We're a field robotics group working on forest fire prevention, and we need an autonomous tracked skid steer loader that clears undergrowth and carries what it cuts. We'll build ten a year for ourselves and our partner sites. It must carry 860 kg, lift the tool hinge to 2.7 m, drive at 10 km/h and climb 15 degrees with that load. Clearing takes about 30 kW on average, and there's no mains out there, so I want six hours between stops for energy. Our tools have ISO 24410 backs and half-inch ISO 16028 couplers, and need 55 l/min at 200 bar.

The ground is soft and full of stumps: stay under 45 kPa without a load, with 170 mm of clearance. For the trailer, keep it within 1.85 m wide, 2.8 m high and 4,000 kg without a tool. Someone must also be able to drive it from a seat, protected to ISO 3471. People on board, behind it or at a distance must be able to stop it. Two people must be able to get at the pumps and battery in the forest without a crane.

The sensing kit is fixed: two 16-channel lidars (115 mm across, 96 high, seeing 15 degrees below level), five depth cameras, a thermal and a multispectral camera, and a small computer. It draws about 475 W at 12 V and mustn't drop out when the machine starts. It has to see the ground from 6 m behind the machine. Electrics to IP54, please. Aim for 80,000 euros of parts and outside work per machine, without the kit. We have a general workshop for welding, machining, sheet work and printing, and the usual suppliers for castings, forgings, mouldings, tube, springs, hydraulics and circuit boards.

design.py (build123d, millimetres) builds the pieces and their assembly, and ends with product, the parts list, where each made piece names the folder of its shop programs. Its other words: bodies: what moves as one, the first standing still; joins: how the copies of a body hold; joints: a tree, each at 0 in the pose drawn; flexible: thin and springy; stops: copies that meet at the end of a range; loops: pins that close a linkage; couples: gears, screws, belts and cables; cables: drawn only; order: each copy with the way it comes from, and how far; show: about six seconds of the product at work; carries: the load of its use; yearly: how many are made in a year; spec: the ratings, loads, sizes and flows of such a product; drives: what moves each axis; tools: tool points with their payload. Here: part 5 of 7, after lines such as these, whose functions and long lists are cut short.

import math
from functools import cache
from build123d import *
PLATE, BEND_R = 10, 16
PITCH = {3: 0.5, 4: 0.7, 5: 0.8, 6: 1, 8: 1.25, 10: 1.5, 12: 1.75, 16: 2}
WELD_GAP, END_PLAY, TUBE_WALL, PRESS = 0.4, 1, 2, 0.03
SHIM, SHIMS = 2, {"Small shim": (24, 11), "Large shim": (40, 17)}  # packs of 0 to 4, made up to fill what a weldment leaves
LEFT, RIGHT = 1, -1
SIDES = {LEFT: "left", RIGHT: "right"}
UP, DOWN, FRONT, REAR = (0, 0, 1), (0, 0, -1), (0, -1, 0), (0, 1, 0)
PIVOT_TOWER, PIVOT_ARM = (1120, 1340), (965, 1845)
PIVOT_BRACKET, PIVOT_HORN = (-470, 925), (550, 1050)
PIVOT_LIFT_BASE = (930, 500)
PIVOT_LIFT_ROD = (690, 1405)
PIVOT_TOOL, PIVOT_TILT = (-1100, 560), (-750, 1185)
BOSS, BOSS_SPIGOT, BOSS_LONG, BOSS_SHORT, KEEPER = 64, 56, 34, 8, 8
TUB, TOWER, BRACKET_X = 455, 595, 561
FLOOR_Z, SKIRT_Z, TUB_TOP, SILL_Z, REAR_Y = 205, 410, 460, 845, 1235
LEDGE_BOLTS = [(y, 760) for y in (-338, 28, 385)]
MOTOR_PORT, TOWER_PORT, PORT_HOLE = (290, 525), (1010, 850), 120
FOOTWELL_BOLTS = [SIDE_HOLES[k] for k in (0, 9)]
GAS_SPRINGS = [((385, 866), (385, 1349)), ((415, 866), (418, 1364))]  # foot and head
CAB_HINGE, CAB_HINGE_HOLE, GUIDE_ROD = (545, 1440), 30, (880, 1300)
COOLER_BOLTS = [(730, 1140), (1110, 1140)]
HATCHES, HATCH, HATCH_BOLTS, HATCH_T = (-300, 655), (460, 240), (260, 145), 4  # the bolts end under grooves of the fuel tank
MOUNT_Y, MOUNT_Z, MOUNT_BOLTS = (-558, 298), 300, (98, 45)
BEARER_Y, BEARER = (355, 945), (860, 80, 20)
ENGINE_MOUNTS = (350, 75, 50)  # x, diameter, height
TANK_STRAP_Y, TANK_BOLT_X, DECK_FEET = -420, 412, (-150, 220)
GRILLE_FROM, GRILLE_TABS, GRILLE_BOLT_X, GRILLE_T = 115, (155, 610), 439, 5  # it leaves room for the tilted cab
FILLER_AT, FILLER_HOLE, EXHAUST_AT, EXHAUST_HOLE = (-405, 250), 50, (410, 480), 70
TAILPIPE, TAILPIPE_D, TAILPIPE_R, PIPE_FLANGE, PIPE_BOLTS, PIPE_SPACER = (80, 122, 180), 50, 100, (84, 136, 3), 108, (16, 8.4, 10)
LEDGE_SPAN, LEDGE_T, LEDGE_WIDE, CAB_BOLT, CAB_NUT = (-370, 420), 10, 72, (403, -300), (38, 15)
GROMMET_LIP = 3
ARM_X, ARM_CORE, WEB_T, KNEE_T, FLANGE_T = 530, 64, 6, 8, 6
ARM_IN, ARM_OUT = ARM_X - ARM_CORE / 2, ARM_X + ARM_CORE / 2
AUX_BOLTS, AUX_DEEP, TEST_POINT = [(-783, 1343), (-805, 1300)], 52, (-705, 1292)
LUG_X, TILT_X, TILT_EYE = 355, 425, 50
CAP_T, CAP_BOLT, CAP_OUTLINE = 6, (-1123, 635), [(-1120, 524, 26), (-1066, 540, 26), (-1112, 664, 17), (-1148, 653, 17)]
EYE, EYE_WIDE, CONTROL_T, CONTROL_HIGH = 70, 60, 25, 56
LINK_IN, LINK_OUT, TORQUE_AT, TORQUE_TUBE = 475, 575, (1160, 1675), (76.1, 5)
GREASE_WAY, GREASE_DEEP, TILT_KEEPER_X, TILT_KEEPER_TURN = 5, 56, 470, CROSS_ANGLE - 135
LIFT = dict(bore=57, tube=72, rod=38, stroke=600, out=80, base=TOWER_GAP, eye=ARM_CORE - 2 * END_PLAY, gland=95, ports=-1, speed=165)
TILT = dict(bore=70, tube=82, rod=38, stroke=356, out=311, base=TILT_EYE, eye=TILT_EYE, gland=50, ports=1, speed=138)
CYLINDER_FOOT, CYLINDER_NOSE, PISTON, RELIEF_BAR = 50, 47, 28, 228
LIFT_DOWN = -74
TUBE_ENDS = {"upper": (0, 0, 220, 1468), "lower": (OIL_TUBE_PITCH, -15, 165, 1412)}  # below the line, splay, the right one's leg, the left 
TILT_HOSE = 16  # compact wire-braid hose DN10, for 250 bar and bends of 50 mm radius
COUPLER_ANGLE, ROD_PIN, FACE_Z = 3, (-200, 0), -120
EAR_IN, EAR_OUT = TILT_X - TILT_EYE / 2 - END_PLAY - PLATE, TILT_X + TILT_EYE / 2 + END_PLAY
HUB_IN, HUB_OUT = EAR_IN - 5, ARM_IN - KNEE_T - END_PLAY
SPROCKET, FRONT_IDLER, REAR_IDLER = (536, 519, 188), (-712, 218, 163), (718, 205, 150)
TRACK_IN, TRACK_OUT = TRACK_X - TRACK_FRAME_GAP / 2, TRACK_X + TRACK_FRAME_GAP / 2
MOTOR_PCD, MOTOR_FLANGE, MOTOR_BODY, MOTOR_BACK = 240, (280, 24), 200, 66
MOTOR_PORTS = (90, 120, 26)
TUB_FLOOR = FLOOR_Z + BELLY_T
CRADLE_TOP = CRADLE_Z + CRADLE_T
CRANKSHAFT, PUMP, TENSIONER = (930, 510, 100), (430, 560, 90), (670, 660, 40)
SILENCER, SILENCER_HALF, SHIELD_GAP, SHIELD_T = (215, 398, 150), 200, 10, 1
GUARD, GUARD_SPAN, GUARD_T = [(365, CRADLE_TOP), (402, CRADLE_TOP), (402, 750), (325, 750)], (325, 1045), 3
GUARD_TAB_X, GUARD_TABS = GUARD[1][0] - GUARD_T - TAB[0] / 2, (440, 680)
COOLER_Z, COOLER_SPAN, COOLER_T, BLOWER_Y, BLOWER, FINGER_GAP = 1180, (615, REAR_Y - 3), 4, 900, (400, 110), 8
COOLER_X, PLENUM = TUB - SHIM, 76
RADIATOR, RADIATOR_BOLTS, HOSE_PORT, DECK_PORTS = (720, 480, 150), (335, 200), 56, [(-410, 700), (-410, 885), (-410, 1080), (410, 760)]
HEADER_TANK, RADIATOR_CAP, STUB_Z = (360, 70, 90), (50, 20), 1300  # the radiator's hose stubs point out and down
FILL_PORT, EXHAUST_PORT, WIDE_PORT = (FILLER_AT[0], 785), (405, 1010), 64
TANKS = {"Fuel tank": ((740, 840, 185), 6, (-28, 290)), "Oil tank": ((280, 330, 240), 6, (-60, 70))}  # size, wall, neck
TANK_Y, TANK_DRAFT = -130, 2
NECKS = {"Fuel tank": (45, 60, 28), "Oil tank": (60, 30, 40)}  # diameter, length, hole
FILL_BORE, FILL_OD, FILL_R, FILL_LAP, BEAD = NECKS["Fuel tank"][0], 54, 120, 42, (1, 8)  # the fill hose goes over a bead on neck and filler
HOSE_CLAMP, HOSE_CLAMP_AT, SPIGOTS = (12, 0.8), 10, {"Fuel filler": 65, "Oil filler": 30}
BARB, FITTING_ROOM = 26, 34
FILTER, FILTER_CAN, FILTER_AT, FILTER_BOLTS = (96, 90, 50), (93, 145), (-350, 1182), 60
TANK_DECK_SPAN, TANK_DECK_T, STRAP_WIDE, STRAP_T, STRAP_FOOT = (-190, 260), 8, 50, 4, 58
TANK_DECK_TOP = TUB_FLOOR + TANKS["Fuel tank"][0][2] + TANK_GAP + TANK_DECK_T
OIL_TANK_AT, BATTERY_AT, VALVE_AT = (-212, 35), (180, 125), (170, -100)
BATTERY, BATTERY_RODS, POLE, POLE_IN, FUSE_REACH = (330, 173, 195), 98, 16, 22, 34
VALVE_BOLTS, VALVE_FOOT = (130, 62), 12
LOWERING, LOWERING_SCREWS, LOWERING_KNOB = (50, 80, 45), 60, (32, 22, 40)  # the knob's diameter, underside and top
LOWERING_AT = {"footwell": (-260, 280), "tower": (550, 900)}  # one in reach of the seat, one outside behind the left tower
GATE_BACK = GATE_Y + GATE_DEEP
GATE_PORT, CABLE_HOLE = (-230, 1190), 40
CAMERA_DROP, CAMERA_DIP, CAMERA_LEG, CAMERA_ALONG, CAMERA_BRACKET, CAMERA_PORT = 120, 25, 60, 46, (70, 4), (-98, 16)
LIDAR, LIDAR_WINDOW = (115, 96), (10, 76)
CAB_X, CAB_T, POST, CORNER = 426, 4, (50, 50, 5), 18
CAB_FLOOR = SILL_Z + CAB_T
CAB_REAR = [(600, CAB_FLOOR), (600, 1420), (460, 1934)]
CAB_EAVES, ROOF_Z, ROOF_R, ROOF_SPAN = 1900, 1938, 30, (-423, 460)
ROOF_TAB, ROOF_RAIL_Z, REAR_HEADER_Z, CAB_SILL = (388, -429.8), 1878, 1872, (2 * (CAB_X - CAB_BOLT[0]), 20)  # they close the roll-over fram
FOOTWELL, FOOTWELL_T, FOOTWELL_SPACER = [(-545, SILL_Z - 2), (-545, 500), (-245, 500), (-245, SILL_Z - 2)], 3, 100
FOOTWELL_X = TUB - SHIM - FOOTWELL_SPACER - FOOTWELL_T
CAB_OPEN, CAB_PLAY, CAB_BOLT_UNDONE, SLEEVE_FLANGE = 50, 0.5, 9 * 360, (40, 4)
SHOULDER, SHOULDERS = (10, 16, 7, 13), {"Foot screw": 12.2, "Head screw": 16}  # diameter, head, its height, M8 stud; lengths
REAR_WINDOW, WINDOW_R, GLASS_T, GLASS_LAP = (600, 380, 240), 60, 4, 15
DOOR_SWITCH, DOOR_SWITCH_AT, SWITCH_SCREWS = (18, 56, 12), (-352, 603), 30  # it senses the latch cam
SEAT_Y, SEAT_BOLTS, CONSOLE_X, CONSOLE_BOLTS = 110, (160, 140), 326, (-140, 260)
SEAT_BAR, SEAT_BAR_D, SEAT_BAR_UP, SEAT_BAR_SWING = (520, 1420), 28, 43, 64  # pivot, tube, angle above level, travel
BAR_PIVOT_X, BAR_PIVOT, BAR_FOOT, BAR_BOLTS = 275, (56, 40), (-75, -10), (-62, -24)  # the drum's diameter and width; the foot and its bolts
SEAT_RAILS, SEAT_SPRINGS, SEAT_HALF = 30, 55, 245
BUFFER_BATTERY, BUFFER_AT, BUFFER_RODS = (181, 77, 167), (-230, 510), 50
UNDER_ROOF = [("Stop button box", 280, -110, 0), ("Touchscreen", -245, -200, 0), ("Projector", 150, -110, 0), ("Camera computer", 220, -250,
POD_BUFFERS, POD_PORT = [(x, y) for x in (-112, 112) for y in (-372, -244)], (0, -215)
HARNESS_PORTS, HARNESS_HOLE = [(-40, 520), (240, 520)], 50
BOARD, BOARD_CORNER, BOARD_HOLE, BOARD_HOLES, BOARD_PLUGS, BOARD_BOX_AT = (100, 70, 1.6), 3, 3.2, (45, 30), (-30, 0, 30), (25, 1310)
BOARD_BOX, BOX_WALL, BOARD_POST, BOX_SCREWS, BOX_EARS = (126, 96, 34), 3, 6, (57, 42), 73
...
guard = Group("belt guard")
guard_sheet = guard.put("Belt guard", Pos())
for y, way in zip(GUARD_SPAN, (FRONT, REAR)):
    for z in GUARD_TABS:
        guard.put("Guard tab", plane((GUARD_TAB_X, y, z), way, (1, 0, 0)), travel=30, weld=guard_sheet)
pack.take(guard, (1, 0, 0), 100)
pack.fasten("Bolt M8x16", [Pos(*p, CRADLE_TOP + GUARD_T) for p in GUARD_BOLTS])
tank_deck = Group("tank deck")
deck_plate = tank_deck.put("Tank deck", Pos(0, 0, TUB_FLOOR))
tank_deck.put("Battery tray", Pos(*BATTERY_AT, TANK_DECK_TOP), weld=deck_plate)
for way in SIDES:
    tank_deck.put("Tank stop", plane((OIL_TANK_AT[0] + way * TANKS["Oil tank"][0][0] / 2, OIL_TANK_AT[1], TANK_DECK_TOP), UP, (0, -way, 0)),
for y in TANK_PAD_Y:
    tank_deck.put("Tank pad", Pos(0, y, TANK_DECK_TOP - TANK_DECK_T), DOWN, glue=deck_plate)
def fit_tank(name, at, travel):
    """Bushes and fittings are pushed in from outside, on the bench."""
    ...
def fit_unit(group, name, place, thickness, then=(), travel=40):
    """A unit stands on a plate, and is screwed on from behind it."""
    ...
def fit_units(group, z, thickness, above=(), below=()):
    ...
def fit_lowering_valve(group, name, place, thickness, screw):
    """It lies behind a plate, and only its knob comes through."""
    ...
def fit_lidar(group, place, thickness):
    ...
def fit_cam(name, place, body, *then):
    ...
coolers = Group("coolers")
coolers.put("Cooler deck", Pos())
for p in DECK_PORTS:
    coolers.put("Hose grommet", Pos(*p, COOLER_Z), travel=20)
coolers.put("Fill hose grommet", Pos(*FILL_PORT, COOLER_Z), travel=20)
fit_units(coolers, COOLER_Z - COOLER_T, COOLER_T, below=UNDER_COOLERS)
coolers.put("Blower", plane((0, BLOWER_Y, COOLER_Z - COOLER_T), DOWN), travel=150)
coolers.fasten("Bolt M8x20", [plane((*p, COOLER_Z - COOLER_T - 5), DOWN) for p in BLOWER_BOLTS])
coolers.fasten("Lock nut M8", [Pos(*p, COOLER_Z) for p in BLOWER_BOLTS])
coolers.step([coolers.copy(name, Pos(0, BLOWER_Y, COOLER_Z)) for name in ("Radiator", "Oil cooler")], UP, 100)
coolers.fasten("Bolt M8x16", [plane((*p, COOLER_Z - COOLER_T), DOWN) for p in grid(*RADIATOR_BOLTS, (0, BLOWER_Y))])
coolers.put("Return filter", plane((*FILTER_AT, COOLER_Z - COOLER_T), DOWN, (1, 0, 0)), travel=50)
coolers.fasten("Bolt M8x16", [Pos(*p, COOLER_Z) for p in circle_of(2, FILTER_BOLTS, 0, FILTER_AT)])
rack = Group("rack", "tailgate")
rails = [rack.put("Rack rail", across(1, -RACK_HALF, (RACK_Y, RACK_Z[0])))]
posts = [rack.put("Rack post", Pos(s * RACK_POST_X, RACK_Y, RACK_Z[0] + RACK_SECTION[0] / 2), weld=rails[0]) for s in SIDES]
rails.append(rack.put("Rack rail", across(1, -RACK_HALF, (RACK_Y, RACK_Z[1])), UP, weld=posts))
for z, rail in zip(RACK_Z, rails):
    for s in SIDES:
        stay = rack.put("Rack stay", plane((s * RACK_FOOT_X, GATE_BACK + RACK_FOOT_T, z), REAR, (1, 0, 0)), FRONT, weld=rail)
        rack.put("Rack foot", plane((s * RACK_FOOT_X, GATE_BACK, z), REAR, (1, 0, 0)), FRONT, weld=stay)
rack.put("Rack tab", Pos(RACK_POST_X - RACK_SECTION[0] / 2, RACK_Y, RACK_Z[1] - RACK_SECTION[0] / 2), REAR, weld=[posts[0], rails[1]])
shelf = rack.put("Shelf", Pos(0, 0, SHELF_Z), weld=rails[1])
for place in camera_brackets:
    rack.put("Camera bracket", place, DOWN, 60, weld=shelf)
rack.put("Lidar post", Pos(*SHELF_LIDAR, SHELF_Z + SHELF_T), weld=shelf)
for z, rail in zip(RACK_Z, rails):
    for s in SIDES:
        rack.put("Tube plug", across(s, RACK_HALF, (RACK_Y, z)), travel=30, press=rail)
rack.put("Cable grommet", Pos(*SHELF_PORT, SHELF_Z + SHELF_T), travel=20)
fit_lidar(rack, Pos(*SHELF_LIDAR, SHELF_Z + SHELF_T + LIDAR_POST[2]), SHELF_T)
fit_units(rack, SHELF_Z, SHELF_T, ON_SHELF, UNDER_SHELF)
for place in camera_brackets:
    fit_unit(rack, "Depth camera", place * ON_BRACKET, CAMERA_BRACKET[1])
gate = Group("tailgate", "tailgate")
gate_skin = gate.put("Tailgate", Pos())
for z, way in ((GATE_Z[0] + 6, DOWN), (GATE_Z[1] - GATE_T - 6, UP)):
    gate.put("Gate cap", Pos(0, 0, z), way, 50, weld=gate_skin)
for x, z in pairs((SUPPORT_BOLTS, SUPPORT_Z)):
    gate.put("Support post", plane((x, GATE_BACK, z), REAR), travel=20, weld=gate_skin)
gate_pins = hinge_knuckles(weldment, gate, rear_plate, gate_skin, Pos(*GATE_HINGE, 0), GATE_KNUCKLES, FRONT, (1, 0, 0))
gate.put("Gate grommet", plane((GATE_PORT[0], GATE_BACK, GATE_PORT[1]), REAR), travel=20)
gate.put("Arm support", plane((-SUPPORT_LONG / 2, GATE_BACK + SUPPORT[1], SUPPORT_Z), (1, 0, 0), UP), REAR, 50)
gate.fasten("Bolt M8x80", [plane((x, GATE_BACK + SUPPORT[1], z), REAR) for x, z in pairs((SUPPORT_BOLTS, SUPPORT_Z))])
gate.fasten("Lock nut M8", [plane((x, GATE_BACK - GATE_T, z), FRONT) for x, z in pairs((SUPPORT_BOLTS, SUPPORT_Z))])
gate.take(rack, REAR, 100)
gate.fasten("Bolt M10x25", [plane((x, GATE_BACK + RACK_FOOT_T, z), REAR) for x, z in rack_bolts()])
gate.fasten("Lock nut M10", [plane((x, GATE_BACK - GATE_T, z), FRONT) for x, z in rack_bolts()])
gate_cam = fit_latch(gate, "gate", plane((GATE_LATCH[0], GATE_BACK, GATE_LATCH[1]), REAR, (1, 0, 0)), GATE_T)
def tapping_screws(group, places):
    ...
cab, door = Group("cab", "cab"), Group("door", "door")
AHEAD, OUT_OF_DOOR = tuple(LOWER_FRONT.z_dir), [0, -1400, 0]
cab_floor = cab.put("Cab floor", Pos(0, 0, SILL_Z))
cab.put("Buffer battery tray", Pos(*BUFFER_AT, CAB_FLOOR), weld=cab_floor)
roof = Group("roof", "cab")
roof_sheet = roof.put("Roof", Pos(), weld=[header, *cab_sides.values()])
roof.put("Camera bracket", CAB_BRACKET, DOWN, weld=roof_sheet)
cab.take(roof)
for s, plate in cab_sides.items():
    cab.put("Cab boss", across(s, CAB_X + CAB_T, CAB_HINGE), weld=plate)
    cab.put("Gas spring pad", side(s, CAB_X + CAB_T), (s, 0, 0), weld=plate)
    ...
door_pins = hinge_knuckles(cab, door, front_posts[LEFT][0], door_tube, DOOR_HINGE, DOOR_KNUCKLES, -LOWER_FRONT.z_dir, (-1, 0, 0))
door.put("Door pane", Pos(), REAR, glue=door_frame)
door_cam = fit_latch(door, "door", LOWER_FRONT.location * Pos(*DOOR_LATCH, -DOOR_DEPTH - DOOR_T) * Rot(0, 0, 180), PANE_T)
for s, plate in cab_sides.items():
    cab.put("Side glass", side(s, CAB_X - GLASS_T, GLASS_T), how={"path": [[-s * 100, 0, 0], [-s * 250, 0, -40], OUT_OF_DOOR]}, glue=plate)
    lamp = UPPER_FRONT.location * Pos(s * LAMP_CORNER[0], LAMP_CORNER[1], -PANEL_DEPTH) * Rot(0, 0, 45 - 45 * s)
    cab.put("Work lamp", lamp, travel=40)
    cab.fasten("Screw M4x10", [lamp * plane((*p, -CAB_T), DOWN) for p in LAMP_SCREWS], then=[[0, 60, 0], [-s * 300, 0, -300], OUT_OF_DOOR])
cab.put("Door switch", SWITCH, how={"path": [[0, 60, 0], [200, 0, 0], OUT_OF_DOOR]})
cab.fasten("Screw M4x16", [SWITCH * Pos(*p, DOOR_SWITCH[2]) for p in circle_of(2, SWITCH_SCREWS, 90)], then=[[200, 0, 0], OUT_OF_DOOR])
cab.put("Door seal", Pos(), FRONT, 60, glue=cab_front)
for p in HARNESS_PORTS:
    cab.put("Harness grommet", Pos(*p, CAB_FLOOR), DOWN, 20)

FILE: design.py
for name, x, y, turn in UNDER_ROOF:
    fit_unit(cab, name, Pos(x, y, ROOF_Z - CAB_T) * Rot(0, 180, 0), CAB_T, [[-x, 60, -300], OUT_OF_DOOR])
fit_unit(cab, "Depth camera", CAB_BRACKET * ON_BRACKET, CAMERA_BRACKET[1], [[0, -60, -30], OUT_OF_DOOR], 10)
gateway = Group("CAN gateway", "cab")
GATEWAY = plane((BOARD_BOX_AT[0], CAB_REAR[0][0], BOARD_BOX_AT[1]), FRONT, (1, 0, 0))
BOARD_AT = GATEWAY * Pos(0, 0, BOX_WALL + BOARD_POST + 3)
gateway.put("Board box", GATEWAY)
gateway.put("CAN board", BOARD_AT, travel=40)
tapping_screws(gateway, [BOARD_AT * Pos(*p, BOARD[2]) for p in grid(*BOARD_HOLES)])
gateway.put("Board lid", GATEWAY * Pos(0, 0, BOARD_BOX[2]), travel=20)
tapping_screws(gateway, [GATEWAY * Pos(*p, BOARD_BOX[2] + 2.5) for p in grid(*BOX_SCREWS)])
cab.take(gateway, FRONT, 100)
cab.fasten("Screw M4x8", [GATEWAY * Pos(*p, BOX_WALL) for p in pairs((BOX_EARS, 0))])
cab.put("Buffer battery", Pos(*BUFFER_AT, CAB_FLOOR), how={"path": [[0, 0, 20], [100, -200, 200], OUT_OF_DOOR]})
hold_down(cab, "Buffer battery", Pos(*BUFFER_AT, CAB_FLOOR), BUFFER_BATTERY, BUFFER_RODS, [[100, -200, 0], OUT_OF_DOOR])
seat_bar = [*[cab.copy("Seat bar pivot", Pos(s * BAR_PIVOT_X, *SEAT_BAR)) for s in SIDES], cab.copy("Seat bar", Pos(0, *SEAT_BAR) * Rot(-SEAT_BAR_UP, 0, 0), "seat bar")]
cab.step(seat_bar, FRONT, path=[[0, -70, 0], [0, 0, -240], OUT_OF_DOOR])
cab.fasten("Bolt M8x16", [plane((x, CAB_REAR[0][0] + CAB_T, z), REAR) for x, z in BAR_HOLES])
joint("seat bar", "hinge", "cab", (0, *SEAT_BAR), range=[0, SEAT_BAR_SWING], holds_by=seat_bar[1:])
for s in SIDES:
    cab.put("Console", Pos(s * CONSOLE_X, 0, CAB_FLOOR), how={"path": [[-s * 200, 0, 160], [0, -1300, 0]]})
    cab.fasten("Bolt M8x16", [plane((s * CONSOLE_X, y, SILL_Z), DOWN) for y in CONSOLE_BOLTS])
seat = [cab.copy(name, Pos(0, SEAT_Y, CAB_FLOOR)) for name in ("Seat base", "Seat")]
cab.step(seat, UP, path=[[0, 0, 160], [0, -1300, 0]])
cab.fasten("Bolt M8x16", [plane((*p, SILL_Z), DOWN) for p in grid(*SEAT_BOLTS, (0, SEAT_Y))])

sensors = Group("upper deck", "cab")
sensors.put("Upper deck", Pos(0, 0, UPPER_DECK_Z))
sensors.put("Cable grommet", Pos(*DECK_PORT, HEAD_Z), travel=20)
sensors.put("Lid spacer", Pos(*LID_SCREW, HEAD_Z), travel=20)
sensors.fasten("Screw M6x12", [plane((*LID_SCREW, UPPER_DECK_Z), DOWN)])
fit_units(sensors, UPPER_DECK_Z, POD_DECK_T, ON_UPPER_DECK)
mast = Group("mast", "cab")
mast_web = mast.put("Mast", Pos())
for s in SIDES:
    mast.put("Mast cheek", side(s, MAST_WIDE / 2, MAST_T), (s, 0, 0), 30, weld=mast_web)
sensors.take(mast, UP, 50)
sensors.fasten("Screw M5x16", [Pos(*p, HEAD_Z + MAST_T) for p in MAST_FOOT], then=[[0, 0, 50], [0, 130, 0], [0, 0, 300]])
sensors.fasten("Lock nut M5", [plane((*p, UPPER_DECK_Z), DOWN) for p in MAST_FOOT])
for name, (z, body, lens) in HEAD_CAMERAS.items():
    place = plane((0, MAST_Y, z), FRONT, (1, 0, 0))
    sensors.put(name, place, travel=40)
    sensors.fasten("Screw M3x8", [place * plane((*p, -MAST_T), DOWN) for p in pairs((12, 0))])
scanner = Group("front lidar", "cab")
scanner.put("Plinth", Pos(0, PLINTH_Y, MAST_TOP))
fit_lidar(scanner, Pos(0, PLINTH_Y, MAST_TOP + PLINTH[1]), 8)
sensors.take(scanner, UP, 50)
tapping_screws(sensors, [plane((x, y + PLINTH_Y, MAST_TOP - MAST_T), DOWN) for x, y in PLINTH_SCREWS])
shells = []  # a silicone bead closes their seam and the gaps round lenses, plinth and deck
for s, hand in SIDES.items():
    half = Group(f"{hand} half of the head", "cab")
    shells.append(half.put(f"{hand.title()} head shell", HEAD_ORIGIN))
    half.put(f"{hand.title()} head crown", HEAD_ORIGIN, travel=20, glue=shells[-1])
    sensors.take(half, (s, 0, 0), 160)
tapping_screws(sensors, [plane((*p, UPPER_DECK_Z), DOWN) for p in pairs(*HEAD_SCREWS)])
BROW = [(front_y, z) for z, front, front_y, *rest in HEAD_TIERS[0][:2]]
sensors.put("Depth pane", flank(*BROW).location * Pos(0, span(*BROW) / 2), travel=20, glue=shells)
sensors.put("Lid seal", Pos(), how={"in_place": "wound"}, glue=shells)

computing = Group("lower deck", "cab")
computing.put("Lower deck", Pos(0, 0, LOWER_DECK_Z))
fit_units(computing, LOWER_DECK_Z, POD_DECK_T, ON_LOWER_DECK)
for p in UPPER_SPACERS:
    computing.put("Upper spacer", Pos(*p, LOWER_DECK_Z + POD_DECK_T), travel=20)
computing.fasten("Screw M6x12", [plane((*p, LOWER_DECK_Z), DOWN) for p in UPPER_SPACERS])

pod = Group("pod", "cab")
pod.put("Pod plate", Pos(0, 0, POD_Z - POD_PLATE_T))
for p in POD_BUFFERS:
    pod.put("Pod buffer", Pos(*p, ROOF_Z), DOWN, 40)
case = [pod.copy(name, Pos()) for name in ("Case base", "Case band", "Case latch", "Case lock", "Case button", "Case handle", "Case catch", "Left rim reflector", "Right rim reflector")]
pod.step(case, UP, 40)
pod.put("Outlet mat", Pos(), how={"path": [[0, -60, 20], [0, 0, 400]]})
for place in MAT_CLIPS:
    pod.put("Mat clip", place, how={"path": [[40 * v for v in way_of(place, DOWN)], [0, 0, 400]]}, snap=case[0])
pod.put("Pod boot", Pos(*POD_PORT, ROOF_Z), DOWN, 30)
for p in POD_BUFFERS:
    pod.put("Pod sleeve", Pos(*p, POD_Z), travel=30)
    pod.put("Lower spacer", Pos(*p, LOWER_DECK_Z - LOWER_SPACER), travel=30)
pod.put("Filter fan", Pos(*FAN_AT, POD_Z + CASE_WALL), travel=200)
pod.fasten("Screw M4x16", [plane((*p, POD_Z - POD_PLATE_T), DOWN) for p in grid(FAN_SCREWS, FAN_SCREWS, FAN_AT)])
pod.take(computing, UP, 300)
pod.fasten("Screw M8x16", [Pos(*p, LOWER_DECK_Z + POD_DECK_T) for p in POD_BUFFERS])
pod.take(sensors, UP, 300)
pod.fasten("Screw M6x12", [Pos(*p, HEAD_Z) for p in UPPER_SPACERS])
LID_SEAT, LID_TOP = (Pos(*LID_SCREW, z) for z in (HEAD_Z + LID_SPACER, CASE_SECTIONS[-1][1] - 0.3))
pod.put("Sealing washer", LID_SEAT, travel=20)
# The case is bought, and its openings are cut by hand. The cut takes the lid's catch, so a screw holds the lid; its hinge is left out
pod.step([pod.copy(name, Pos()) for name in ("Case lid", "Left reflector", "Right reflector")], UP, 400)
pod.put("Sealing washer", LID_TOP, travel=20)
pod.put("Lid washer", LID_TOP * Pos(0, 0, SEALING_WASHER[2]), travel=20)
pod.fasten("Screw M6x20", [LID_TOP * Pos(0, 0, SEALING_WASHER[2] + LID_WASHER[2])])

machine.take(weldment)
fit_lowering_valve(machine, "tower", plane((LOWERING_AT["tower"][0], REAR_Y, LOWERING_AT["tower"][1]), REAR, (1, 0, 0)), PLATE, "Screw M6x20")
for s in SIDES:
    for p in (MOTOR_PORT, TOWER_PORT):
        machine.put("Port grommet", across(s, TUB, p, -1), travel=30)
for y in HATCHES:
    machine.put("Belly cover", Pos(0, y, FLOOR_Z - HATCH_T), DOWN, 100)
    machine.fasten("Bolt M8x12", [plane((*p, FLOOR_Z - HATCH_T), DOWN) for p in grid(*HATCH_BOLTS, (0, y))])
for s, carriage in undercarriages.items():
    machine.take(carriage, (s, 0, 0), 500)
    machine.fasten("Bolt M16x30", [across(s, TUB - PLATE, p, -1) for y in MOUNT_Y for p in grid(*MOUNT_BOLTS, (y, MOUNT_Z))], then=[[-s * 60, 0, 200], [0, 200, 0], [0, 0, 1300]])
machine.take(gate, REAR)
for place, knuckle in gate_pins:
    machine.put("Hinge pin", place, travel=55, press=knuckle)
fit_cam(*gate_cam, [-100, 0, 0], [0, 0, 900])
for p in pairs(*[(ENGINE_MOUNTS[0], y) for y in BEARER_Y]):
    machine.put("Engine mount", Pos(*p, TUB_FLOOR + BEARER[2]), travel=40)
machine.take(pack, UP, 1400)
for y, way in zip(BEARER_Y, ([[0, 0, 110], [0, -150, 0]], [[0, 0, 60], [0, 160, 0], [0, 0, 60], [0, 98, 0]])):
    machine.fasten("Bolt M12x25", [Pos(*p, CRADLE_TOP) for p in pairs((ENGINE_MOUNTS[0], y))], then=[*way, [0, 0, 1300]])
for y, way in zip(GUARD_SPAN, (FRONT, REAR)):
    machine.put("Guard cap", Pos(0, y + way[1] * GUARD_T / 2, 0), UP, 900)
    machine.fasten("Bolt M8x12", [plane((GUARD_TAB_X, y + way[1] * GUARD_T, z), way) for z in GUARD_TABS])
machine.take(coolers, FRONT, 800)
for s in SIDES:
    machine.step([machine.copy("Small shim", across(s, COOLER_X, p)) for p in COOLER_BOLTS], DOWN, 40)
    machine.fasten("Bolt M8x16", [across(s, COOLER_X - COOLER_T, p, -1) for p in COOLER_BOLTS])
for wall, y, way in zip(cross_walls, MOUNT_Y, (FRONT, REAR)):
    machine.put("Tank pad", plane((0, y - way[1] * PLATE / 2, TUB_FLOOR + TANKS["Fuel tank"][0][2] / 2), way, (1, 0, 0)), UP, glue=wall)
fit_tank("Fuel tank", Pos(0, TANK_Y, TUB_FLOOR), 800)
machine.put("Fuel tank strap", Pos(0, TANK_STRAP_Y, TUB_FLOOR), travel=800)
machine.fasten("Bolt M8x12", [Pos(*p, TUB_FLOOR + STRAP_T) for p in pairs((TANK_BOLT_X, TANK_STRAP_Y))])
machine.take(tank_deck, UP, 800)
machine.fasten("Bolt M8x16", [Pos(*p, TUB_FLOOR + TANK_DECK_T) for p in pairs(*[(TANK_BOLT_X, y) for y in DECK_FEET])])
OIL_TANK = Pos(*OIL_TANK_AT, TANK_DECK_TOP)
fit_tank("Oil tank", OIL_TANK, 600)
OIL_NECK = OIL_TANK * Pos(*TANKS["Oil tank"][2], TANKS["Oil tank"][0][2] + NECKS["Oil tank"][1])
neck_grommet = machine.put("Oil filler grommet", OIL_NECK, travel=20)
machine.put("Oil filler", OIL_NECK * Pos(0, 0, GROMMET_LIP), travel=50, press=neck_grommet)
machine.put("Oil tank strap", OIL_TANK * Rot(0, 0, 90), travel=600)
machine.fasten("Bolt M8x12", [Pos(*p, TANK_DECK_TOP + STRAP_T) for p in OIL_STRAP_BOLTS])
machine.put("Control valve", Pos(*VALVE_AT, TANK_DECK_TOP), travel=600)
machine.fasten("Bolt M8x20", [Pos(*p, TANK_DECK_TOP + VALVE_FOOT) for p in grid(*VALVE_BOLTS, VALVE_AT)])
machine.put("Battery", Pos(*BATTERY_AT, TANK_DECK_TOP), travel=600)
hold_down(machine, "Battery", Pos(*BATTERY_AT, TANK_DECK_TOP), BATTERY, BATTERY_RODS)

for s, hand in SIDES.items():
    cab_ledge = Group(f"{hand} ledge")
    angle = cab_ledge.put(f"{hand.title()} ledge", Pos())
    cab_ledge.put("Cab nut plate", Pos(s * CAB_BOLT[0], CAB_BOLT[1], SILL_Z - LEDGE_T), DOWN, 150, weld=angle)
    machine.take(cab_ledge, path=[[-s * 25, 0, 0], [0, -40, 800]])
    machine.fasten("Bolt M12x45", [across(s, TUB + PLATE, p) for p in LEDGE_BOLTS])
    machine.fasten("Lock nut M12", [across(s, TUB - LEDGE_T, p, -1) for p in LEDGE_BOLTS], then=[[-s * 70, 0, 0], [0, 0, 800]])
footwell = Group("footwell")
well = footwell.put("Footwell", Pos())
HEEL_PLATE = plane((0, FOOTWELL[2][0], FOOTWELL[2][1] + FOOTWELL_T), FRONT, (1, 0, 0))
footwell.put("Footwell back", HEEL_PLATE, REAR, weld=well)
for s in SIDES:
    footwell.put("Footwell side", side(s, FOOTWELL_X, FOOTWELL_T), (s, 0, 0), weld=well)
for s in SIDES:
    for p in FOOTWELL_BOLTS:
        footwell.put("Footwell spacer", across(s, FOOTWELL_X + FOOTWELL_T, p), travel=20)
    footwell.fasten("Bolt M10x16", [across(s, FOOTWELL_X, p, -1) for p in FOOTWELL_BOLTS])
fit_lowering_valve(footwell, "footwell", HEEL_PLATE * Pos(*LOWERING_AT["footwell"]), FOOTWELL_T, "Screw M6x12")
machine.take(footwell, UP, 600)
for s in SIDES:
    machine.step([machine.copy("Small shim", across(s, TUB - SHIM, p)) for p in FOOTWELL_BOLTS], UP, 600)
    machine.fasten("Bolt M10x25", [across(s, TUB + PLATE, p) for p in FOOTWELL_BOLTS])
tailpipe, grille = Group("tailpipe"), Group("grille")
EXHAUST, FLANGE_Z = DECK * Pos(*EXHAUST_AT), GRILLE_T + PIPE_SPACER[2]
pipe = tailpipe.put("Tailpipe", EXHAUST)
tailpipe.put("Tailpipe flange", EXHAUST * Pos(0, 0, FLANGE_Z), way_of(DECK, DOWN), 110, weld=pipe)
grille.put("Grille", DECK)
for p in circle_of(2, PIPE_BOLTS, 90):
    grille.put("Tailpipe spacer", EXHAUST * Pos(*p, GRILLE_T), travel=20)
grille.take(tailpipe, way_of(DECK), 110)
grille.fasten("Bolt M8x30", [EXHAUST * Pos(*p, FLANGE_Z + PIPE_FLANGE[2]) for p in circle_of(2, PIPE_BOLTS, 90)], then=[[100, 0, 0]])
grille.fasten("Lock nut M8", [EXHAUST * plane((*p, 0), DOWN) for p in circle_of(2, PIPE_BOLTS, 90)])
machine.take(grille, way_of(DECK))
machine.fasten("Bolt M8x16", [DECK * Pos(*p, GRILLE_T) for p in pairs(*[(GRILLE_BOLT_X + 2, y) for y in GRILLE_TABS])])
filler_grommet = machine.put("Fuel filler grommet", FILLER, travel=20)
machine.put("Fuel filler", FILLER * Pos(0, 0, GROMMET_LIP), travel=60, press=filler_grommet)
fill_hose = machine.put("Fill hose", Pos(), how={"in_place": "threaded"})
for end in FILL_ENDS:
    machine.put("Hose clamp", end * Pos(0, 0, HOSE_CLAMP_AT), how={"in_place": "opened"}, clamp=fill_hose)
# With the arms down and its two front bolts undone, the cab tilts back on its gas springs and bares the battery, the valve, the pumps and the oil tank.
GAS_X, gas_springs = TUB - SHOULDERS["Foot screw"] / 2, []
for s, hand in SIDES.items():
    for k, (foot, head) in enumerate(GAS_SPRINGS, 1):
        name, ends = f"{hand} gas spring {k}", [across(1, s * GAS_X, p, turn=heading(head, foot)) for p in (head, foot)]
        gas_springs.append([machine.copy("Gas spring tube", ends[0], name + " tube"), machine.copy("Gas spring rod", ends[1], name + " rod")])
        machine.step(gas_springs[-1], UP, 100)
        machine.put("Foot screw", across(s, TUB, foot, -1), travel=40)
        joint(name + " rod", "hinge", "frame", ends[1].position)
        joint(name + " tube", "slide", name + " rod", ends[0].position, way_of(ends[0], (-1, 0, 0)))
        LOOPS.append({"between": [name + " tube", "cab"], "at": list(ends[0].position), "axis": [1, 0, 0]})
machine.take(cab, UP, 1100)
for s, hand in SIDES.items():
    machine.put("Large shim", across(s, TUB - CAB_PLAY - SHIM, CAB_HINGE), UP, 600, "cab")
    machine.put("Hinge sleeve", across(s, TUB - CAB_PLAY, CAB_HINGE), travel=30, body="cab")
    machine.fasten("Bolt M16x35", [across(s, TUB + PLATE + CAB_PLAY + SLEEVE_FLANGE[1], CAB_HINGE)], "cab")
    for foot, head in GAS_SPRINGS:
        machine.put("Head screw", across(s, CAB_X + CAB_T + PLATE, head), travel=40, body="cab")
    bolt = Pos(s * CAB_BOLT[0], CAB_BOLT[1], CAB_FLOOR + CAB_SILL[1])
    machine.fasten("Bolt M16x50", [bolt], f"{hand} cab bolt", [[-s * 200, 0, 400], OUT_OF_DOOR])
    joint(f"{hand} cab bolt", "screw", "frame", bolt.position, UP, pitch=PITCH[16], range=[0, CAB_BOLT_UNDONE], comes_out=True)
joint("cab", "hinge", "frame", (0, *CAB_HINGE), (-1, 0, 0), range=[0, CAB_OPEN], after={"lift": LIFT_DOWN, **{f"{hand} cab bolt": CAB_BOLT_UNDONE for hand in SIDES.values()}}, holds_by=gas_springs[0])
STOPS.extend([{"joint": "cab", "at": 0, "between": [cab_floor, nose]}, {"joint": "cab", "at": CAB_OPEN, "between": gas_springs[0]}])
joint("rear links", "hinge", "frame", (0, *PIVOT_TOWER))
joint("arm", "hinge", "rear links", (0, *PIVOT_ARM))
joint("coupler", "hinge", "arm", (0, *PIVOT_TOOL))
for s, hand in SIDES.items():
    cylinder("lift", s, ARM_X, PIVOT_LIFT_BASE, PIVOT_LIFT_ROD, "frame", (0, *polar((0, 0), 1, heading(PIVOT_LIFT_BASE, PIVOT_LIFT_ROD))), 1100)
    pin("Tower pin", s, TOWER + PLATE + BOSS_LONG / 2, PIVOT_LIFT_BASE, "frame")
    control = Group(f"{hand} control link", f"{hand} control link")
    bar = control.put("Control link", across(1, s * ARM_X, PIVOT_BRACKET, turn=heading(PIVOT_BRACKET, PIVOT_HORN)))
    eyes = [(control.put("Control link eye", place, weld=bar), place) for place in (across(s, ARM_X - EYE_WIDE / 2, p) for p in (PIVOT_BRACKET, PIVOT_HORN))]
    for eye, place in eyes:
        bushes(control, eye, place, EYE_WIDE)
    machine.take(control)
    pin("Link pin", s, BRACKET_X + PLATE + BOSS_LONG / 2, PIVOT_BRACKET, "frame")
    joint(control.body, "hinge", "frame", (s * ARM_X, *PIVOT_BRACKET))
    LOOPS.append({"between": [control.body, "arm"], "at": [s * ARM_X, *PIVOT_HORN], "axis": [1, 0, 0]})
    LOOPS.append({"between": [f"{hand} lift rod", "arm"], "at": [s * ARM_X, *PIVOT_LIFT_ROD], "axis": [1, 0, 0]})
machine.take(links)
for s in SIDES:
    pin("Tower pin", s, TOWER + PLATE + BOSS_LONG / 2, PIVOT_TOWER, "frame")
machine.take(arms, path=[[0, 0, 250], [0, 80, 0], [0, 0, 1350]])
for s, hand in SIDES.items():
    pin("Link pin", s, LINK_OUT + PLATE + BOSS_LONG / 2, PIVOT_ARM, "rear links")
    for pivot in (PIVOT_HORN, PIVOT_LIFT_ROD):
        pin("Arm pin", s, ARM_OUT + PLATE + BOSS_LONG / 2, pivot, "arm")
    cylinder("tilt", s, TILT_X, PIVOT_TILT, rod_pin(), "arm", (0, *polar((0, 0), 1, heading(PIVOT_TILT, rod_pin()))), 600)
    pin("Tilt pin", s, TILT_KEEPER_X, PIVOT_TILT, "arm", turn=TILT_KEEPER_TURN, then=[[s * 8, 0, 0], [0, 0, -180], [s * 400, 0, 0]])
machine.take(coupler, DOWN, 200)
for s, hand in SIDES.items():
    machine.put("Tool pin", across(s, HUB_IN - END_PLAY, PIVOT_TOOL), (-s, 0, 0), 220, "arm")
    machine.put("Grease nipple", across(s, HUB_IN - END_PLAY - PLATE, PIVOT_TOOL, -1), travel=20, body="arm")
    machine.put("Pin cap", side(s, ARM_OUT + KNEE_T, CAP_T), (s, 0, 0), 30, "arm")
    machine.fasten("Bolt M8x16", [across(s, ARM_OUT + KNEE_T + CAP_T, CAP_BOLT)], "arm")
    machine.fasten("Bolt M16x40", [across(s, ARM_OUT + KNEE_T + CAP_T, PIVOT_TOOL)], "arm")
    pin("Rod pin", s, EAR_IN - BOSS_LONG / 2, rod_pin(), "coupler", -1, COUPLER_ANGLE)
    LOOPS.append({"between": [f"{hand} tilt rod", "coupler"], "at": [s * TILT_X, *rod_pin()], "axis": [1, 0, 0]})
machine.take(door, path=[[60 * v for v in AHEAD], [0, -100, 900]])
for place, knuckle in door_pins:
    machine.put("Hinge pin", place, travel=55, body="cab", press=knuckle)
fit_cam(*door_cam, [300, 100, 300], [0, 1200, 0])
machine.take(pod, UP, 60)
machine.fasten("Lock nut M8", [plane((*p, ROOF_Z - CAB_T), DOWN) for p in POD_BUFFERS], "cab", [[60, 0, -300], [0, 1900, 0]])
window = Group("rear window", "cab")
WINDOW = UPPER_REAR.location * Pos(0, REAR_WINDOW[2], -CAB_T / 2)
window.put("Rear glass", WINDOW)
window.put("Window gasket", WINDOW, travel=30)
machine.take(window, way_of(WINDOW, DOWN), 50)

# ---- Hoses and cables; their fittings, plugs, ties and clips are left out
CABLES = []
RED, GREY, BLUE, YELLOW = "red plastic", "grey plastic", "#27407a plastic", "yellow plastic"


def port(piece, copy=1, at=Pos()):
    """Where a lead ends on a copy: the body, the point, and the way out."""
    place = PLACES[piece][copy - 1] * at
    return next(body for body, names in BODIES.items() if f"{piece}-{copy}" in names), place.position, Vector(way_of(place))


def socket(piece, number=0, copy=1):
    return port(piece, copy, sockets(piece)[number])


def lead(d, start, *way, finish="black rubber", straight=80):
    """From port to port; a point between them lies on the frame, unless its body comes first."""
    end, reach = way[-1], min(4 * d + 4, straight)
    between = [(p[0], Vector(p[1:])) if isinstance(p[0], str) else ("frame", Vector(p)) for p in way[:-1]]
    stops = [start[:2], (start[0], start[1] + start[2] * reach), *between, (end[0], end[1] + end[2] * reach), end[:2]]
    ways = [((b - a).normalized() + (c - b).normalized()).normalized() for (_, a), (_, b), (_, c) in zip(stops, stops[1:], stops[2:])]
    ways = [start[2], *ways, -end[2]]
    CABLES.append({"d": d, "finish": finish, "through": [[body, [round(v, 1) for v in p], [round(v, 3) for v in w]] for (body, p), w in zip(stops, ways)]})


def on(body, *points):
    return [(body, *p) for p in points]


def out_of_cab(port_x):
    """Down through a grommet in the floor, and forward in a loop that is as long with the cab tilted as with it down."""
    y = HARNESS_PORTS[0][1]
    return [*on("cab", (port_x, y, 1000), (port_x, y, 850), (port_x, y - 35, 790)), (port_x, 165, 780)]


def neck_bow(s, k, inward=0):
    """Along an arm's neck, in a bow that pays out as the arms rise; k counts the leads from the top down."""
    return on("arm", (s * (455 - inward), 860, 1760 - 20 * k), (s * (465 - inward), 720, 1850 - 30 * k), (s * (470 - inward), 500, 1690 - 40 * k))


LEFT_LOOP, RIGHT_LOOP = (out_of_cab(x) for x, y in HARNESS_PORTS[::-1])


def nozzle(point, way, body="frame"):
    return body, Vector(point), Vector(way).normalized()


def cylinder_port(kind, s, rod_side):
    c = CYLINDERS[kind]
    seal = c["closed"] - CYLINDER_NOSE - c["gland"]
    along = seal - 14 if rod_side else seal - c["stroke"] - PISTON + 16
    if kind == "tilt":  # its hoses leave sideways from banjos, clear of the nose
        return port("Tilt barrel", 1 if s > 0 else 2, plane((along, c["tube"] / 2 + 5, -13 * s), (0, 0, -s)))
    return port("Lift barrel", 1 if s > 0 else 2, plane((along, c["ports"] * (c["tube"] / 2 + 12), 0), (0, c["ports"], 0)))


def tube_end(s, level, front):
    path = [Vector(p) + Vector(s * TUBE_X, 0, 0) for p in oil_tube_path(level, s)][::1 if front else -1]
    return nozzle(path[0], path[0] - path[1], "arm")


def valve_port(spool, s):
    return port("Control valve", 1, Pos(70 * (spool - 1), 28 * s, 132))


def pole(piece, s):
    long, wide, high = BATTERY if piece == "Battery" else BUFFER_BATTERY
    return port(piece, 1, Pos(s * (long / 2 - POLE_IN), POLE_IN - wide / 2, high + POLE))


def supply(battery, s):
    """Plus comes through the fuse on the pole."""
    return port(f"{battery} fuse", 1, Pos(0, FUSE_REACH, POLE + 14)) if s > 0 else pole(battery, s)


def engine_port(x, y, z, way):
    return nozzle((ENGINE * Pos(x, y, z)).position, way)


def motor_port(s, z):
    return nozzle((s * (TRACK_IN - MOTOR_BACK - MOTOR_PORTS[2] / 2), SPROCKET[0] - MOTOR_PORTS[0] / 2, SPROCKET[1] + z), FRONT)


def board_port(plug):
    return port("CAN board", 1, plane((BOARD_PLUGS[plug], -BOARD[1] / 2, 18), FRONT))


def barb(fitting, copy=1):
    return port(fitting, copy, Pos(0, 0, BARB))


def filter_port(x):
    return port("Return filter", 1, plane((x, FILTER[1] / 2, FILTER[2] / 2), REAR))


def radiator_stub(s, deck_port):
    return nozzle((s * RADIATOR[0] / 2, deck_port[1], STUB_Z), (s * 0.6, 0, -0.8))


def lowering_port(copy, y):
    return port("Lowering valve", copy, plane((0, y, -LOWERING[2]), DOWN))


def from_camera(copy):
    """Out of a depth camera's socket and through the hole in its bracket."""
    body, point, way = port("Camera bracket", copy, Pos(0, 0, CAMERA_PORT[0] - 3))
    return socket("Depth camera", 0, copy), (body, *point)

for s in SIDES:
    pump_x = 145 if s > 0 else -45
    for z in (-20, 45):  # closed loop of each track
        lead(22, motor_port(s, z), (s * 486, 345, 511 + z), (s * 455, 285, 512 + z), (s * 370, 246, 520 + z), (s * 260, 260, 540 + z), nozzle((pump_x, PUMP[0] - 85, PUMP[1] + z - 15), FRONT))
    lead(10, motor_port(s, 12), (s * 478, 320, 522), (s * 430, 262, 530), (s * 395, 120, 600), (s * 330, -40, 700), port("Control valve", 1, Pos(s * 102, 0, 110)))  # brake release
    lead(6, motor_port(s, -48), (s * 480, 330, 485), (s * 440, 262, 500), (s * 395, 230, 640), (s * 340, 130, 720), (210 + 60 * s, 120, 770), *LEFT_LOOP[::-1], socket("Loader controller", 1 if s > 0 else 2), finish=GREY)
    lead(12, motor_port(s, -34), (s * 484, 340, 490), (s * 445, 285, 490), (s * 370, 285, 470), *([(100, 300, 470), (-70, 310, 530)] if s > 0 else [(-320, 330, 510)]), barb("Drain nipple", 3 if s > 0 else 2))  # case drain
    for k, rod_side in enumerate((False, True)):
        lead(14, valve_port(0, 1 - 2 * k), (s * 200 + 60, 60, 730 + 16 * k), (s * 360, 400, 775 + 16 * k), (s * 355, 790, 810 + 16 * k), (s * 395, 930, 822 + 16 * k), (s * 460, 1000, 835 + 16 * k),
             *([(s * 525, 1000, 950), (s * 530, 900, 1160)] if rod_side else [(s * 520, 1050, 790), (s * 530, 1055, 700)]), cylinder_port("lift", s, rod_side))
    for k, level in enumerate(TUBE_ENDS):  # tilt oil goes up the right tower, auxiliary oil up the left
        lead(16, valve_port(2 if s > 0 else 1, 1 - 2 * k), (s * 200 + 90, 60, 770 + 18 * k), (s * 350, 400, 780 + 18 * k), (s * 385, 900, 850 + 18 * k), (s * 460, 1025, 862 + 18 * k), (s * (545 - 20 * k), 1030, 1000),
             (s * (545 - 20 * k), 950, 1300), ("rear links", s * (525 - 20 * k), 935, 1560), *neck_bow(s, k),
             ("arm", s * 474, 280, 1560 - 32 * k), tube_end(s, level, False))
for k, level in enumerate(TUBE_ENDS):
    loop = [(-180, -820, 1160), (-175, -925, 870), (-225, -960, 830)] if k else [(-120, -835, 1160), (-105, -845, 1060), (-140, -940, 855), (-215, -945, 815), (-285, -915, 860), (-265, -795, 1065)]
    lead(TILT_HOSE, tube_end(RIGHT, level, True), *on("arm", *loop), cylinder_port("tilt", RIGHT, k))
    across_arms = mirrored([(-255, -985, 900), (-225, -940, 1000), (-175, -920, 1045)] if k else [(-250, -800, 1085)])
    lead(TILT_HOSE, cylinder_port("tilt", RIGHT, k), *on("arm", *across_arms), cylinder_port("tilt", LEFT, k))
lead(12, nozzle((ARM_IN - KNEE_T - AUX_DEEP, -770, 1515), (-1, 0, 0), "arm"), *on("arm", (400, -735, 1430), (468, -650, 1368), (478, -570, 1345), (480, -490, 1275), (505, -450, 1270), (540, -390, 1305), (545, -113, 1330), (530, 97, 1392), (476, 220, 1385),
     (476, 350, 1460)), *neck_bow(LEFT, 2)[::-1], ("rear links", 498, 912, 1550), (510, 925, 1300), (510, 1000, 1000), (460, 1005, 880), (365, 900, 850), (330, 400, 770), (100, 310, 690), (-70, 300, 620),
     barb("Drain nipple", 4))  # the tool's case drain
# Either lowering valve lets the lift cylinders' oil past the lock valve to the tank, with no engine and no current.
lead(10, cylinder_port("lift", LEFT, False), (555, 1080, 700), lowering_port(1, -20))
lead(10, lowering_port(1, 20), (510, 1060, 880), (460, 1040, 850), (390, 980, 850), (345, 880, 810), (300, 420, 770), (90, 290, 700), (-80, 320, 640), (-210, 310, 615), barb("Drain nipple", 5))
lead(10, valve_port(0, 1), (0, -100, 720), (-180, -125, 795), lowering_port(2, 20))
lead(10, lowering_port(2, -20), (-340, -40, 700), (-365, 200, 660), (-330, 290, 620), barb("Drain nipple", 5))
lead(40, barb("Suction nipple"), nozzle((-165, PUMP[0] - 50, PUMP[1] - 45), (0, -0.87, -0.5)), straight=15)
lead(14, nozzle((-118, PUMP[0] - 85, PUMP[1]), FRONT), barb("Drain nipple"), straight=5)  # the pumps' case drain
lead(18, nozzle((-200, PUMP[0], PUMP[1] + 65), UP), (-120, 320, 740), (-30, 50, 700), (-35, -60, 520), port("Control valve", 1, plane((-115, 0, 60), (-1, 0, 0))))
lead(18, port("Control valve", 1, plane((115, 0, 60), (1, 0, 0))), (405, -20, 560), (395, 200, 740), (250, 560, 800), (-250, 600, 800), (-345, 790, 885), (-402, 870, 1000), (*DECK_PORTS[1], 1140), (*DECK_PORTS[1], 1220), nozzle((-355, 930, 1355), (-0.7, -0.5, 0)))
lead(18, nozzle((-355, 980, 1355), (-0.6, 0.6, 0)), (*DECK_PORTS[2], 1220), (*DECK_PORTS[2], 1140), (-412, 1030, 1050), (-385, 970, 1100), filter_port(-24))
lead(18, filter_port(24), (-335, 980, 1080), (-425, 890, 880), (-422, 790, 700), (-400, 640, 600), (-340, 450, 455), barb("Return diffuser"))
for s in SIDES:  # the blower's motor
    lead(12, nozzle((-200 + 20 * s, PUMP[0] + 50, PUMP[1] + 40), (0, 0.7, 0.7)), (-280 + 8 * s, 570, 740), (-285 + 8 * s, 665, 830), (-280 + 8 * s, 700, 1000), (-90 + 20 * s, 750, 1045), nozzle((20 * s, BLOWER_Y - 62, COOLER_Z - COOLER_T - BLOWER[1] - 6), (0, -1, -0.2)))
lead(30, engine_port(-342, -40, 250, UP), (-340, 865, 885), (-355, 740, 1000), (*DECK_PORTS[0], 1130), (*DECK_PORTS[0], 1190), radiator_stub(RIGHT, DECK_PORTS[0]), straight=30)  # coolant, out and back
lead(30, radiator_stub(LEFT, DECK_PORTS[3]), (395, 760, 1245), (*DECK_PORTS[3], COOLER_Z), (395, 760, 1095), (355, 883, 900), (317, 883, 820), (285, 880, 793), engine_port(230, -50, 270, (1, 0, 0)), straight=15)
for copy, s in enumerate(SIDES, 2):  # teed in at the rear pickup
    lead(8, barb("Fuel pickup", copy), (s * 220, -400, 450), (s * 6 - 46, -220, 430), (s * 6 - 52, -60, 480), barb("Fuel pickup"))
lead(8, barb("Fuel pickup"), (-56, 130, 510), (-58, 240, 480), (-110, 360, 430), (-210, 540, 430), (-235, 650, 570), engine_port(-215, -190, 170, FRONT))  # fuel, out and back
lead(6, engine_port(-250, -190, 150, FRONT), (-255, 650, 560), (-222, 540, 425), (-122, 360, 430), (-58, 240, 492), (-56, 100, 522), barb("Fuel nipple"))
lead(6, barb("Fuel nipple", 2), (-30, 120, 600), (-60, 170, 715), (-140, 250, 740), (-320, 470, 770), (-345, 760, 850), (-400, 840, 960), (-410, 868, 1130), (-410, 868, 1230), (-405, 858, 1400),
     port("Fuel filler", 1, plane((0, FILL_BORE / 2, -17), REAR)))  # breather
lead(4, barb("Fuel sender"), (-10, -10, 600), (120, 60, 730), *LEFT_LOOP[::-1], socket("Loader controller", 10), finish=GREY)
lead(4, barb("Level switch"), (-285, 245, 525), (-255, 240, 565), (-240, 270, 680), (-60, 160, 750), (150, 100, 760), *LEFT_LOOP[::-1], socket("Loader controller", 11), finish=GREY, straight=8)
lead(54, engine_port(250, *SILENCER[:2], (1, 0, 0)), (350, 1110, 940), (395, 1065, 995), (405, 1020, 1075), (*EXHAUST_PORT, COOLER_Z), (*EXHAUST_PORT, 1260),
     port("Tailpipe", 1, plane(tailpipe_path()[0], DOWN)), finish="steel", straight=10)  # flexible exhaust, 50 bore

lead(14, pole("Battery", 1), (315, 250, 740), (250, 600, 730), (230, 680, 600), engine_port(170, -202, 45, FRONT), finish=RED)
lead(14, pole("Battery", -1), (20, 250, 740), (0, 600, 720), engine_port(-20, -125, 40, FRONT))
lead(8, engine_port(-190, 190, 30, (1, 0, 0)), (-135, 1115, 580), (-160, 1100, 625), (-260, 1065, 700), (-360, 1010, 770), (-375, 890, 790), (-345, 810, 780), (-265, 745, 760), (-100, 650, 690),
     engine_port(130, -202, 45, FRONT), finish=RED)  # from the alternator over the timing case, well away from the silencer
for s, finish in ((1, RED), (-1, "black rubber")):
    lead(9, supply("Battery", s), (100 + 80 * s, 60, 740), *LEFT_LOOP[::-1], socket("Fuse box", 4 + (s > 0)), finish=finish)
    lead(9, supply("Buffer battery", s), ("cab", -110, 470, 1110), socket("Battery separator", 2 + (s > 0)), finish=finish)
    lead(5, port("Work lamp", 1 if s > 0 else 2, plane((-35, -35, 0), DOWN)), *on("cab", (s * 360, -330, 1915), (s * 392, -200, 1915), (s * 365, 0, 1910), (s * 350, 370, 1860), (s * 352, 500, 1430)),
         *on("cab", *([(350, 490, 1200)] if s > 0 else [(-340, 480, 1300), (-200, 490, 1200), (200, 480, 1150)])), socket("Fuse box", 0 if s > 0 else 3))
lead(5, port("Console", 2, plane((0, 330, 120), REAR)), *on("cab", (-300, 455, 1060), (0, 470, 1130), (270, 470, 1060)), port("Console", 1, plane((-20, 330, 120), REAR)), finish=BLUE)
lead(5, port("Console", 1, plane((20, 330, 120), REAR)), *on("cab", (290, 465, 1120), (115, 500, 1195)), board_port(0), finish=BLUE)
for d, start, end in ((6, ("Fuse box", 1), ("Loader controller", 6)), (7, ("Fuse box", 6), ("Safety relay", 0)), (7, ("Safety relay", 1), ("Loader controller", 9)), (6, ("Radio stop", 0), ("Safety relay", 3)),
                      (12, ("Fuse box", 7), ("Battery separator", 0)), (5, ("Fuse box", 2), ("Radio stop", 1))):
    lead(d, socket(*start), socket(*end))
lead(5, socket("Radio stop", 2), ("cab", -40, 515, 1225), socket("Loader controller", 12), finish=BLUE)
lead(5, port("Seat bar pivot", 2, plane((BAR_PIVOT[1] / 2 - 4, 45, -25), (1, 0, 0))), ("cab", -200, 530, 1385), socket("Safety relay", 6), finish=YELLOW)
FROM_START_PANEL = on("cab", (-310, 10, 1915), (-326, 370, 1870), (-346, 500, 1430), (-325, 480, 1360))
lead(5, socket("Start panel", 0), *FROM_START_PANEL, ("cab", -40, 500, 1235), socket("Loader controller", 13), finish=GREY)
lead(5, socket("Start panel", 1), *FROM_START_PANEL, socket("Safety relay", 8), finish=YELLOW)
lead(5, port("Seat base", 1, plane((-100, SEAT_BOLTS[1] + 30, SEAT_RAILS / 2), REAR)), *on("cab", (-100, 400, 870), (-100, 470, 1000), (-110, 490, 1240)), socket("Safety relay", 4), finish=YELLOW)
lead(5, socket("Stop button box", 0, 2), *on("cab", (300, 100, 1915), (335, 370, 1860), (344, 500, 1430), (325, 490, 1365), (100, 500, 1380), (-100, 505, 1370)), socket("Safety relay", 5), finish=YELLOW)
lead(5, port("Door switch", 1, plane((0, DOOR_SWITCH[1] / 2, DOOR_SWITCH[2] / 2), REAR)), *on("cab", (-362, -400, 1660), (-366, -400, 1820), (-370, -330, 1905), (-392, -200, 1910), (-370, 0, 1905), (-358, 370, 1860),
     (-360, 500, 1430), (-330, 490, 1365), (-200, 505, 1370)), socket("Safety relay", 7), finish=YELLOW)
lead(5, board_port(2), ("cab", 110, 530, 1215), socket("Loader controller", 5), finish=BLUE)
lead(9, socket("Loader controller", 3), *LEFT_LOOP, (215, 40, 720), (200, -50, 620), port("Control valve", 1, Pos(35, 0, 110)), finish=GREY)
lead(8, socket("Loader controller", 4), *LEFT_LOOP, (205, 135, 755), (170, 200, 745), (150, 370, 770), nozzle((145, PUMP[0], PUMP[1] + 135), UP), finish=GREY)
lead(7, socket("Loader controller", 0), *LEFT_LOOP, (205, 135, 755), (160, 200, 745), (60, 420, 760), (-100, 620, 730), engine_port(-160, -190, 200, FRONT), finish=GREY)
TO_RELAYS = [*LEFT_LOOP, (205, 135, 755), (180, 200, 745), (200, 560, 760), (235, 650, 830), (240, 665, 1040)]
lead(9, socket("Loader controller", 14), *TO_RELAYS, socket("Engine relay box", 7), finish=GREY)
lead(5, socket("Safety relay", 9), ("cab", 120, 490, 1170), *TO_RELAYS, socket("Engine relay box", 8), finish=YELLOW)
DOWN_THE_ENGINE = [(245, 690, 1020), (240, 685, 800)]
for d, number, via, end, finish in ((8, 0, [(200, 675, 620)], engine_port(190, -202, 45, FRONT), RED), (6, 1, [(20, 700, 680)], engine_port(0, -125, 40, FRONT), "black rubber"),
                                    (6, 2, [(225, 685, 620)], engine_port(215, -202, 45, FRONT), RED), (5, 3, [(0, 740, 700)], engine_port(-70, -160, 160, (1, 0, 0)), YELLOW),
                                    (4, 4, [(-40, 710, 620)], engine_port(-70, -150, 40, FRONT), GREY)):  # plus, minus, starter solenoid, stop solenoid, oil pressure
    lead(d, socket("Engine relay box", number), *DOWN_THE_ENGINE, *via, end, finish=finish)
lead(8, socket("Engine relay box", 5), (265, 760, 990), engine_port(200, -92, 390, (1, 0, 0)), finish=RED)  # glow plugs
lead(4, socket("Engine relay box", 6), (275, 780, 980), engine_port(245, -70, 350, (1, 0, 0)), finish=GREY)  # coolant temperature
TO_TOWER = [*LEFT_LOOP, (275, 135, 760), (310, 200, 755), (340, 560, 780), (410, 930, 800), (460, 1000, 820)]
lead(6, socket("Loader controller", 7), *TO_TOWER, (520, 1000, 790), port("Lift barrel", 1, plane((250, -LIFT["tube"] / 2, 0), FRONT)), finish=GREY)
lead(6, socket("Loader controller", 8), *TO_TOWER, (500, 1000, 1000), (495, 930, 1300), ("rear links", 490, 905, 1560), *neck_bow(LEFT, 2, 10), ("arm", 466, 360, 1455), ("arm", 478, 200, 1400), ("arm", 520, 0, 1370), ("arm", 520, -250, 1325),
     *on("arm", (510, -420, 1300), (482, -470, 1285), (482, -560, 1320), (476, -660, 1325), (380, -740, 1275), (325, -790, 1190)), port("Tilt barrel", 1, plane((130, 0, -TILT["tube"] / 2), DOWN)), finish=GREY)
UP_THE_CAB = on("cab", (-215, 520, 1400), (-340, 490, 1600), (-340, 385, 1865), (-200, 100, 1920), (-140, 10, 1921), (-20, -170, 1895), (0, -215, 1940), (0, -215, 1975), (0, -190, 2060), (*DECK_PORT, HEAD_Z), (0, -190, 2195))
lead(12, socket("Battery separator", 1), ("cab", -150, 490, 1200), *UP_THE_CAB, socket("Converter", 0))
lead(5, board_port(1), *on("cab", (-60, 520, 1215), (-190, 500, 1280)), *UP_THE_CAB, socket("FPGA unit", 2), finish=BLUE)
# Into the tailgate the cables climb along the hinge line in a bow, so that its swing only twists them.
INTO_GATE = [*RIGHT_LOOP, (-75, 135, 760), (-110, 200, 760), (-220, 630, 770), (-350, 760, 850), (-395, 1150, 800), (-400, 1250, 810), (-450, 1272, 860),
             *on("tailgate", (-455, 1274, 1130), (-400, 1280, 1185), (-265, 1275, 1190), (GATE_PORT[0], GATE_BACK, GATE_PORT[1]), (-215, 1380, 1190))]
for d, start, number, finish in ((6, socket("Network switch", 4), 0, BLUE), (7, socket("Fuse block", 3), 1, RED)):
    lead(d, start, *UP_THE_CAB[::-1], ("cab", -120, 480, 1200), *INTO_GATE, socket("Camera computer", number, 1), finish=finish)
OVER_SHELF = [("tailgate", -110, 1450, 1200), ("tailgate", -90, 1460, 1267)]
lead(5, socket("Safety relay", 2), *INTO_GATE, *OVER_SHELF, ("tailgate", -130, 1425, 1310), socket("Stop button box"), finish=YELLOW)
lead(7, socket("Safety relay", 10), *INTO_GATE, *OVER_SHELF, *on("tailgate", (-130, 1440, 1305), (-205, 1438, 1298)), socket("Mode station", 1), finish=YELLOW, straight=16)
lead(4, socket("Mode station", 0), *on("tailgate", (-205, 1442, 1288), (-150, 1400, 1280), (0, 1370, 1275)), socket("Warning horn"), straight=16)
for copy, camera, x, y in ((1, 3, -230, 1445), (2, 1, 0, 1470), (3, 2, 230, 1445)):
    lead(4, *from_camera(camera), ("tailgate", x, y, 1185), socket("Camera computer", 2, copy))
for copy in (1, 2):
    lead(5, socket("Camera computer", 3, copy), socket("Camera computer", 0, copy + 1), finish=BLUE)
lead(6, port("Lidar", 1, plane((0, -LIDAR[0] / 2, 5), FRONT)), ("tailgate", -70, 1400, 1300), ("tailgate", -88, 1450, 1300), *OVER_SHELF[::-1], socket("Camera computer", 1, 2), finish=BLUE)
lead(5, socket("Status lamps"), ("tailgate", 80, 1390, 1300), ("tailgate", -70, 1390, 1315), ("tailgate", -88, 1450, 1300), *OVER_SHELF[::-1], socket("Camera computer", 1, 3))
lead(4, *from_camera(4), *on("cab", (15, -325, 1855), (150, -280, 1860)), socket("Camera computer", 1, 4))
UNDER_PORT = UP_THE_CAB[5:]
lead(5, socket("Camera computer", 0, 4), ("cab", 60, -200, 1880), *UNDER_PORT, socket("Network switch", 0, 2), finish=BLUE)
lead(5, socket("Touchscreen"), ("cab", -60, -160, 1895), *UNDER_PORT[:2], ("cab", -20, -195, 2020), socket("Computer", 2))
lead(5, socket("Projector"), *on("cab", (80, -40, 1912), (20, -150, 1895)), *UNDER_PORT[:2], ("cab", 20, -195, 2020), socket("Computer", 5))
lead(8, socket("Fuse block", 2), *UNDER_PORT[:2:-1], socket("Computer", 0), finish=RED)
lead(3, socket("Fuse block", 7), *UNDER_PORT[:2:-1], ("cab", 25, -205, 2015), port("Filter fan", 1, plane((40, FAN[0] / 2, 30), REAR)), finish=RED)
lead(4, socket("Network switch", 1, 2), *UNDER_PORT[:2:-1], socket("Computer", 7), finish=BLUE)
lead(10, socket("Converter", 1), socket("Fuse block", 4), finish=RED)
for number, end in ((0, ("FPGA unit", 3)), (1, ("Network switch", 8, 2)), (6, ("Network switch", 8))):
    lead(5, socket("Fuse block", number), socket(*end), finish=RED)
for start, end in ((("Network switch", 2, 2), ("Network switch", 3)), (("Network switch", 3, 2), ("Router", 0)), (("Network switch", 5), ("FPGA unit", 1)), (("Network switch", 1), ("Camera computer", 0, 5)),
                   (("FPGA unit", 0), ("Navigation unit", 0))):
    lead(4, socket(*start), socket(*end))
OUT_OF_HEAD = on("cab", (0, HEAD_BACK - 20, HEAD_Z + 50), (0, HEAD_BACK + 15, HEAD_Z + 54))
lead(4, socket("Transponder"), ("cab", 45, -440, 2185), *OUT_OF_HEAD, socket("FPGA unit", 4))
lead(4, socket("Depth camera", 0, 5), *on("cab", (-42, -566, 2150), (-48, -448, 2175)), *OUT_OF_HEAD, ("cab", -60, -250, 2215), socket("Camera computer", 1, 5))
for number, name in enumerate(HEAD_CAMERAS, 6):
    lead(4, port(name, 1, plane((0, 0, 0), DOWN)), ("cab", 0, -480, 2220), *OUT_OF_HEAD, socket("Network switch", number, 2), finish=BLUE)
lead(5, port("Lidar", 2, plane((0, 25, 0), DOWN)), *on("cab", (0, PLINTH_Y, MAST_TOP), (0, PLINTH_Y, 2230)), *OUT_OF_HEAD, socket("Network switch", 7), finish=BLUE)


def both(name, value):
    return {f"{hand} {name}": value for hand in SIDES.values()}

if __name__ == "__main__":
    assembly = Compound(children=[
        *[place * make_grommet(PORT_HOLE, PLATE) for place in PLACES["Port grommet"]],  # Port grommet
        *[place * make_grommet(FILLER_HOLE, GRILLE_T) for place in PLACES["Fuel filler grommet"]],  # Fuel filler grommet
        *[place * make_filler("Fuel filler", FILLER_HOLE) for place in PLACES["Fuel filler"]],  # Fuel filler
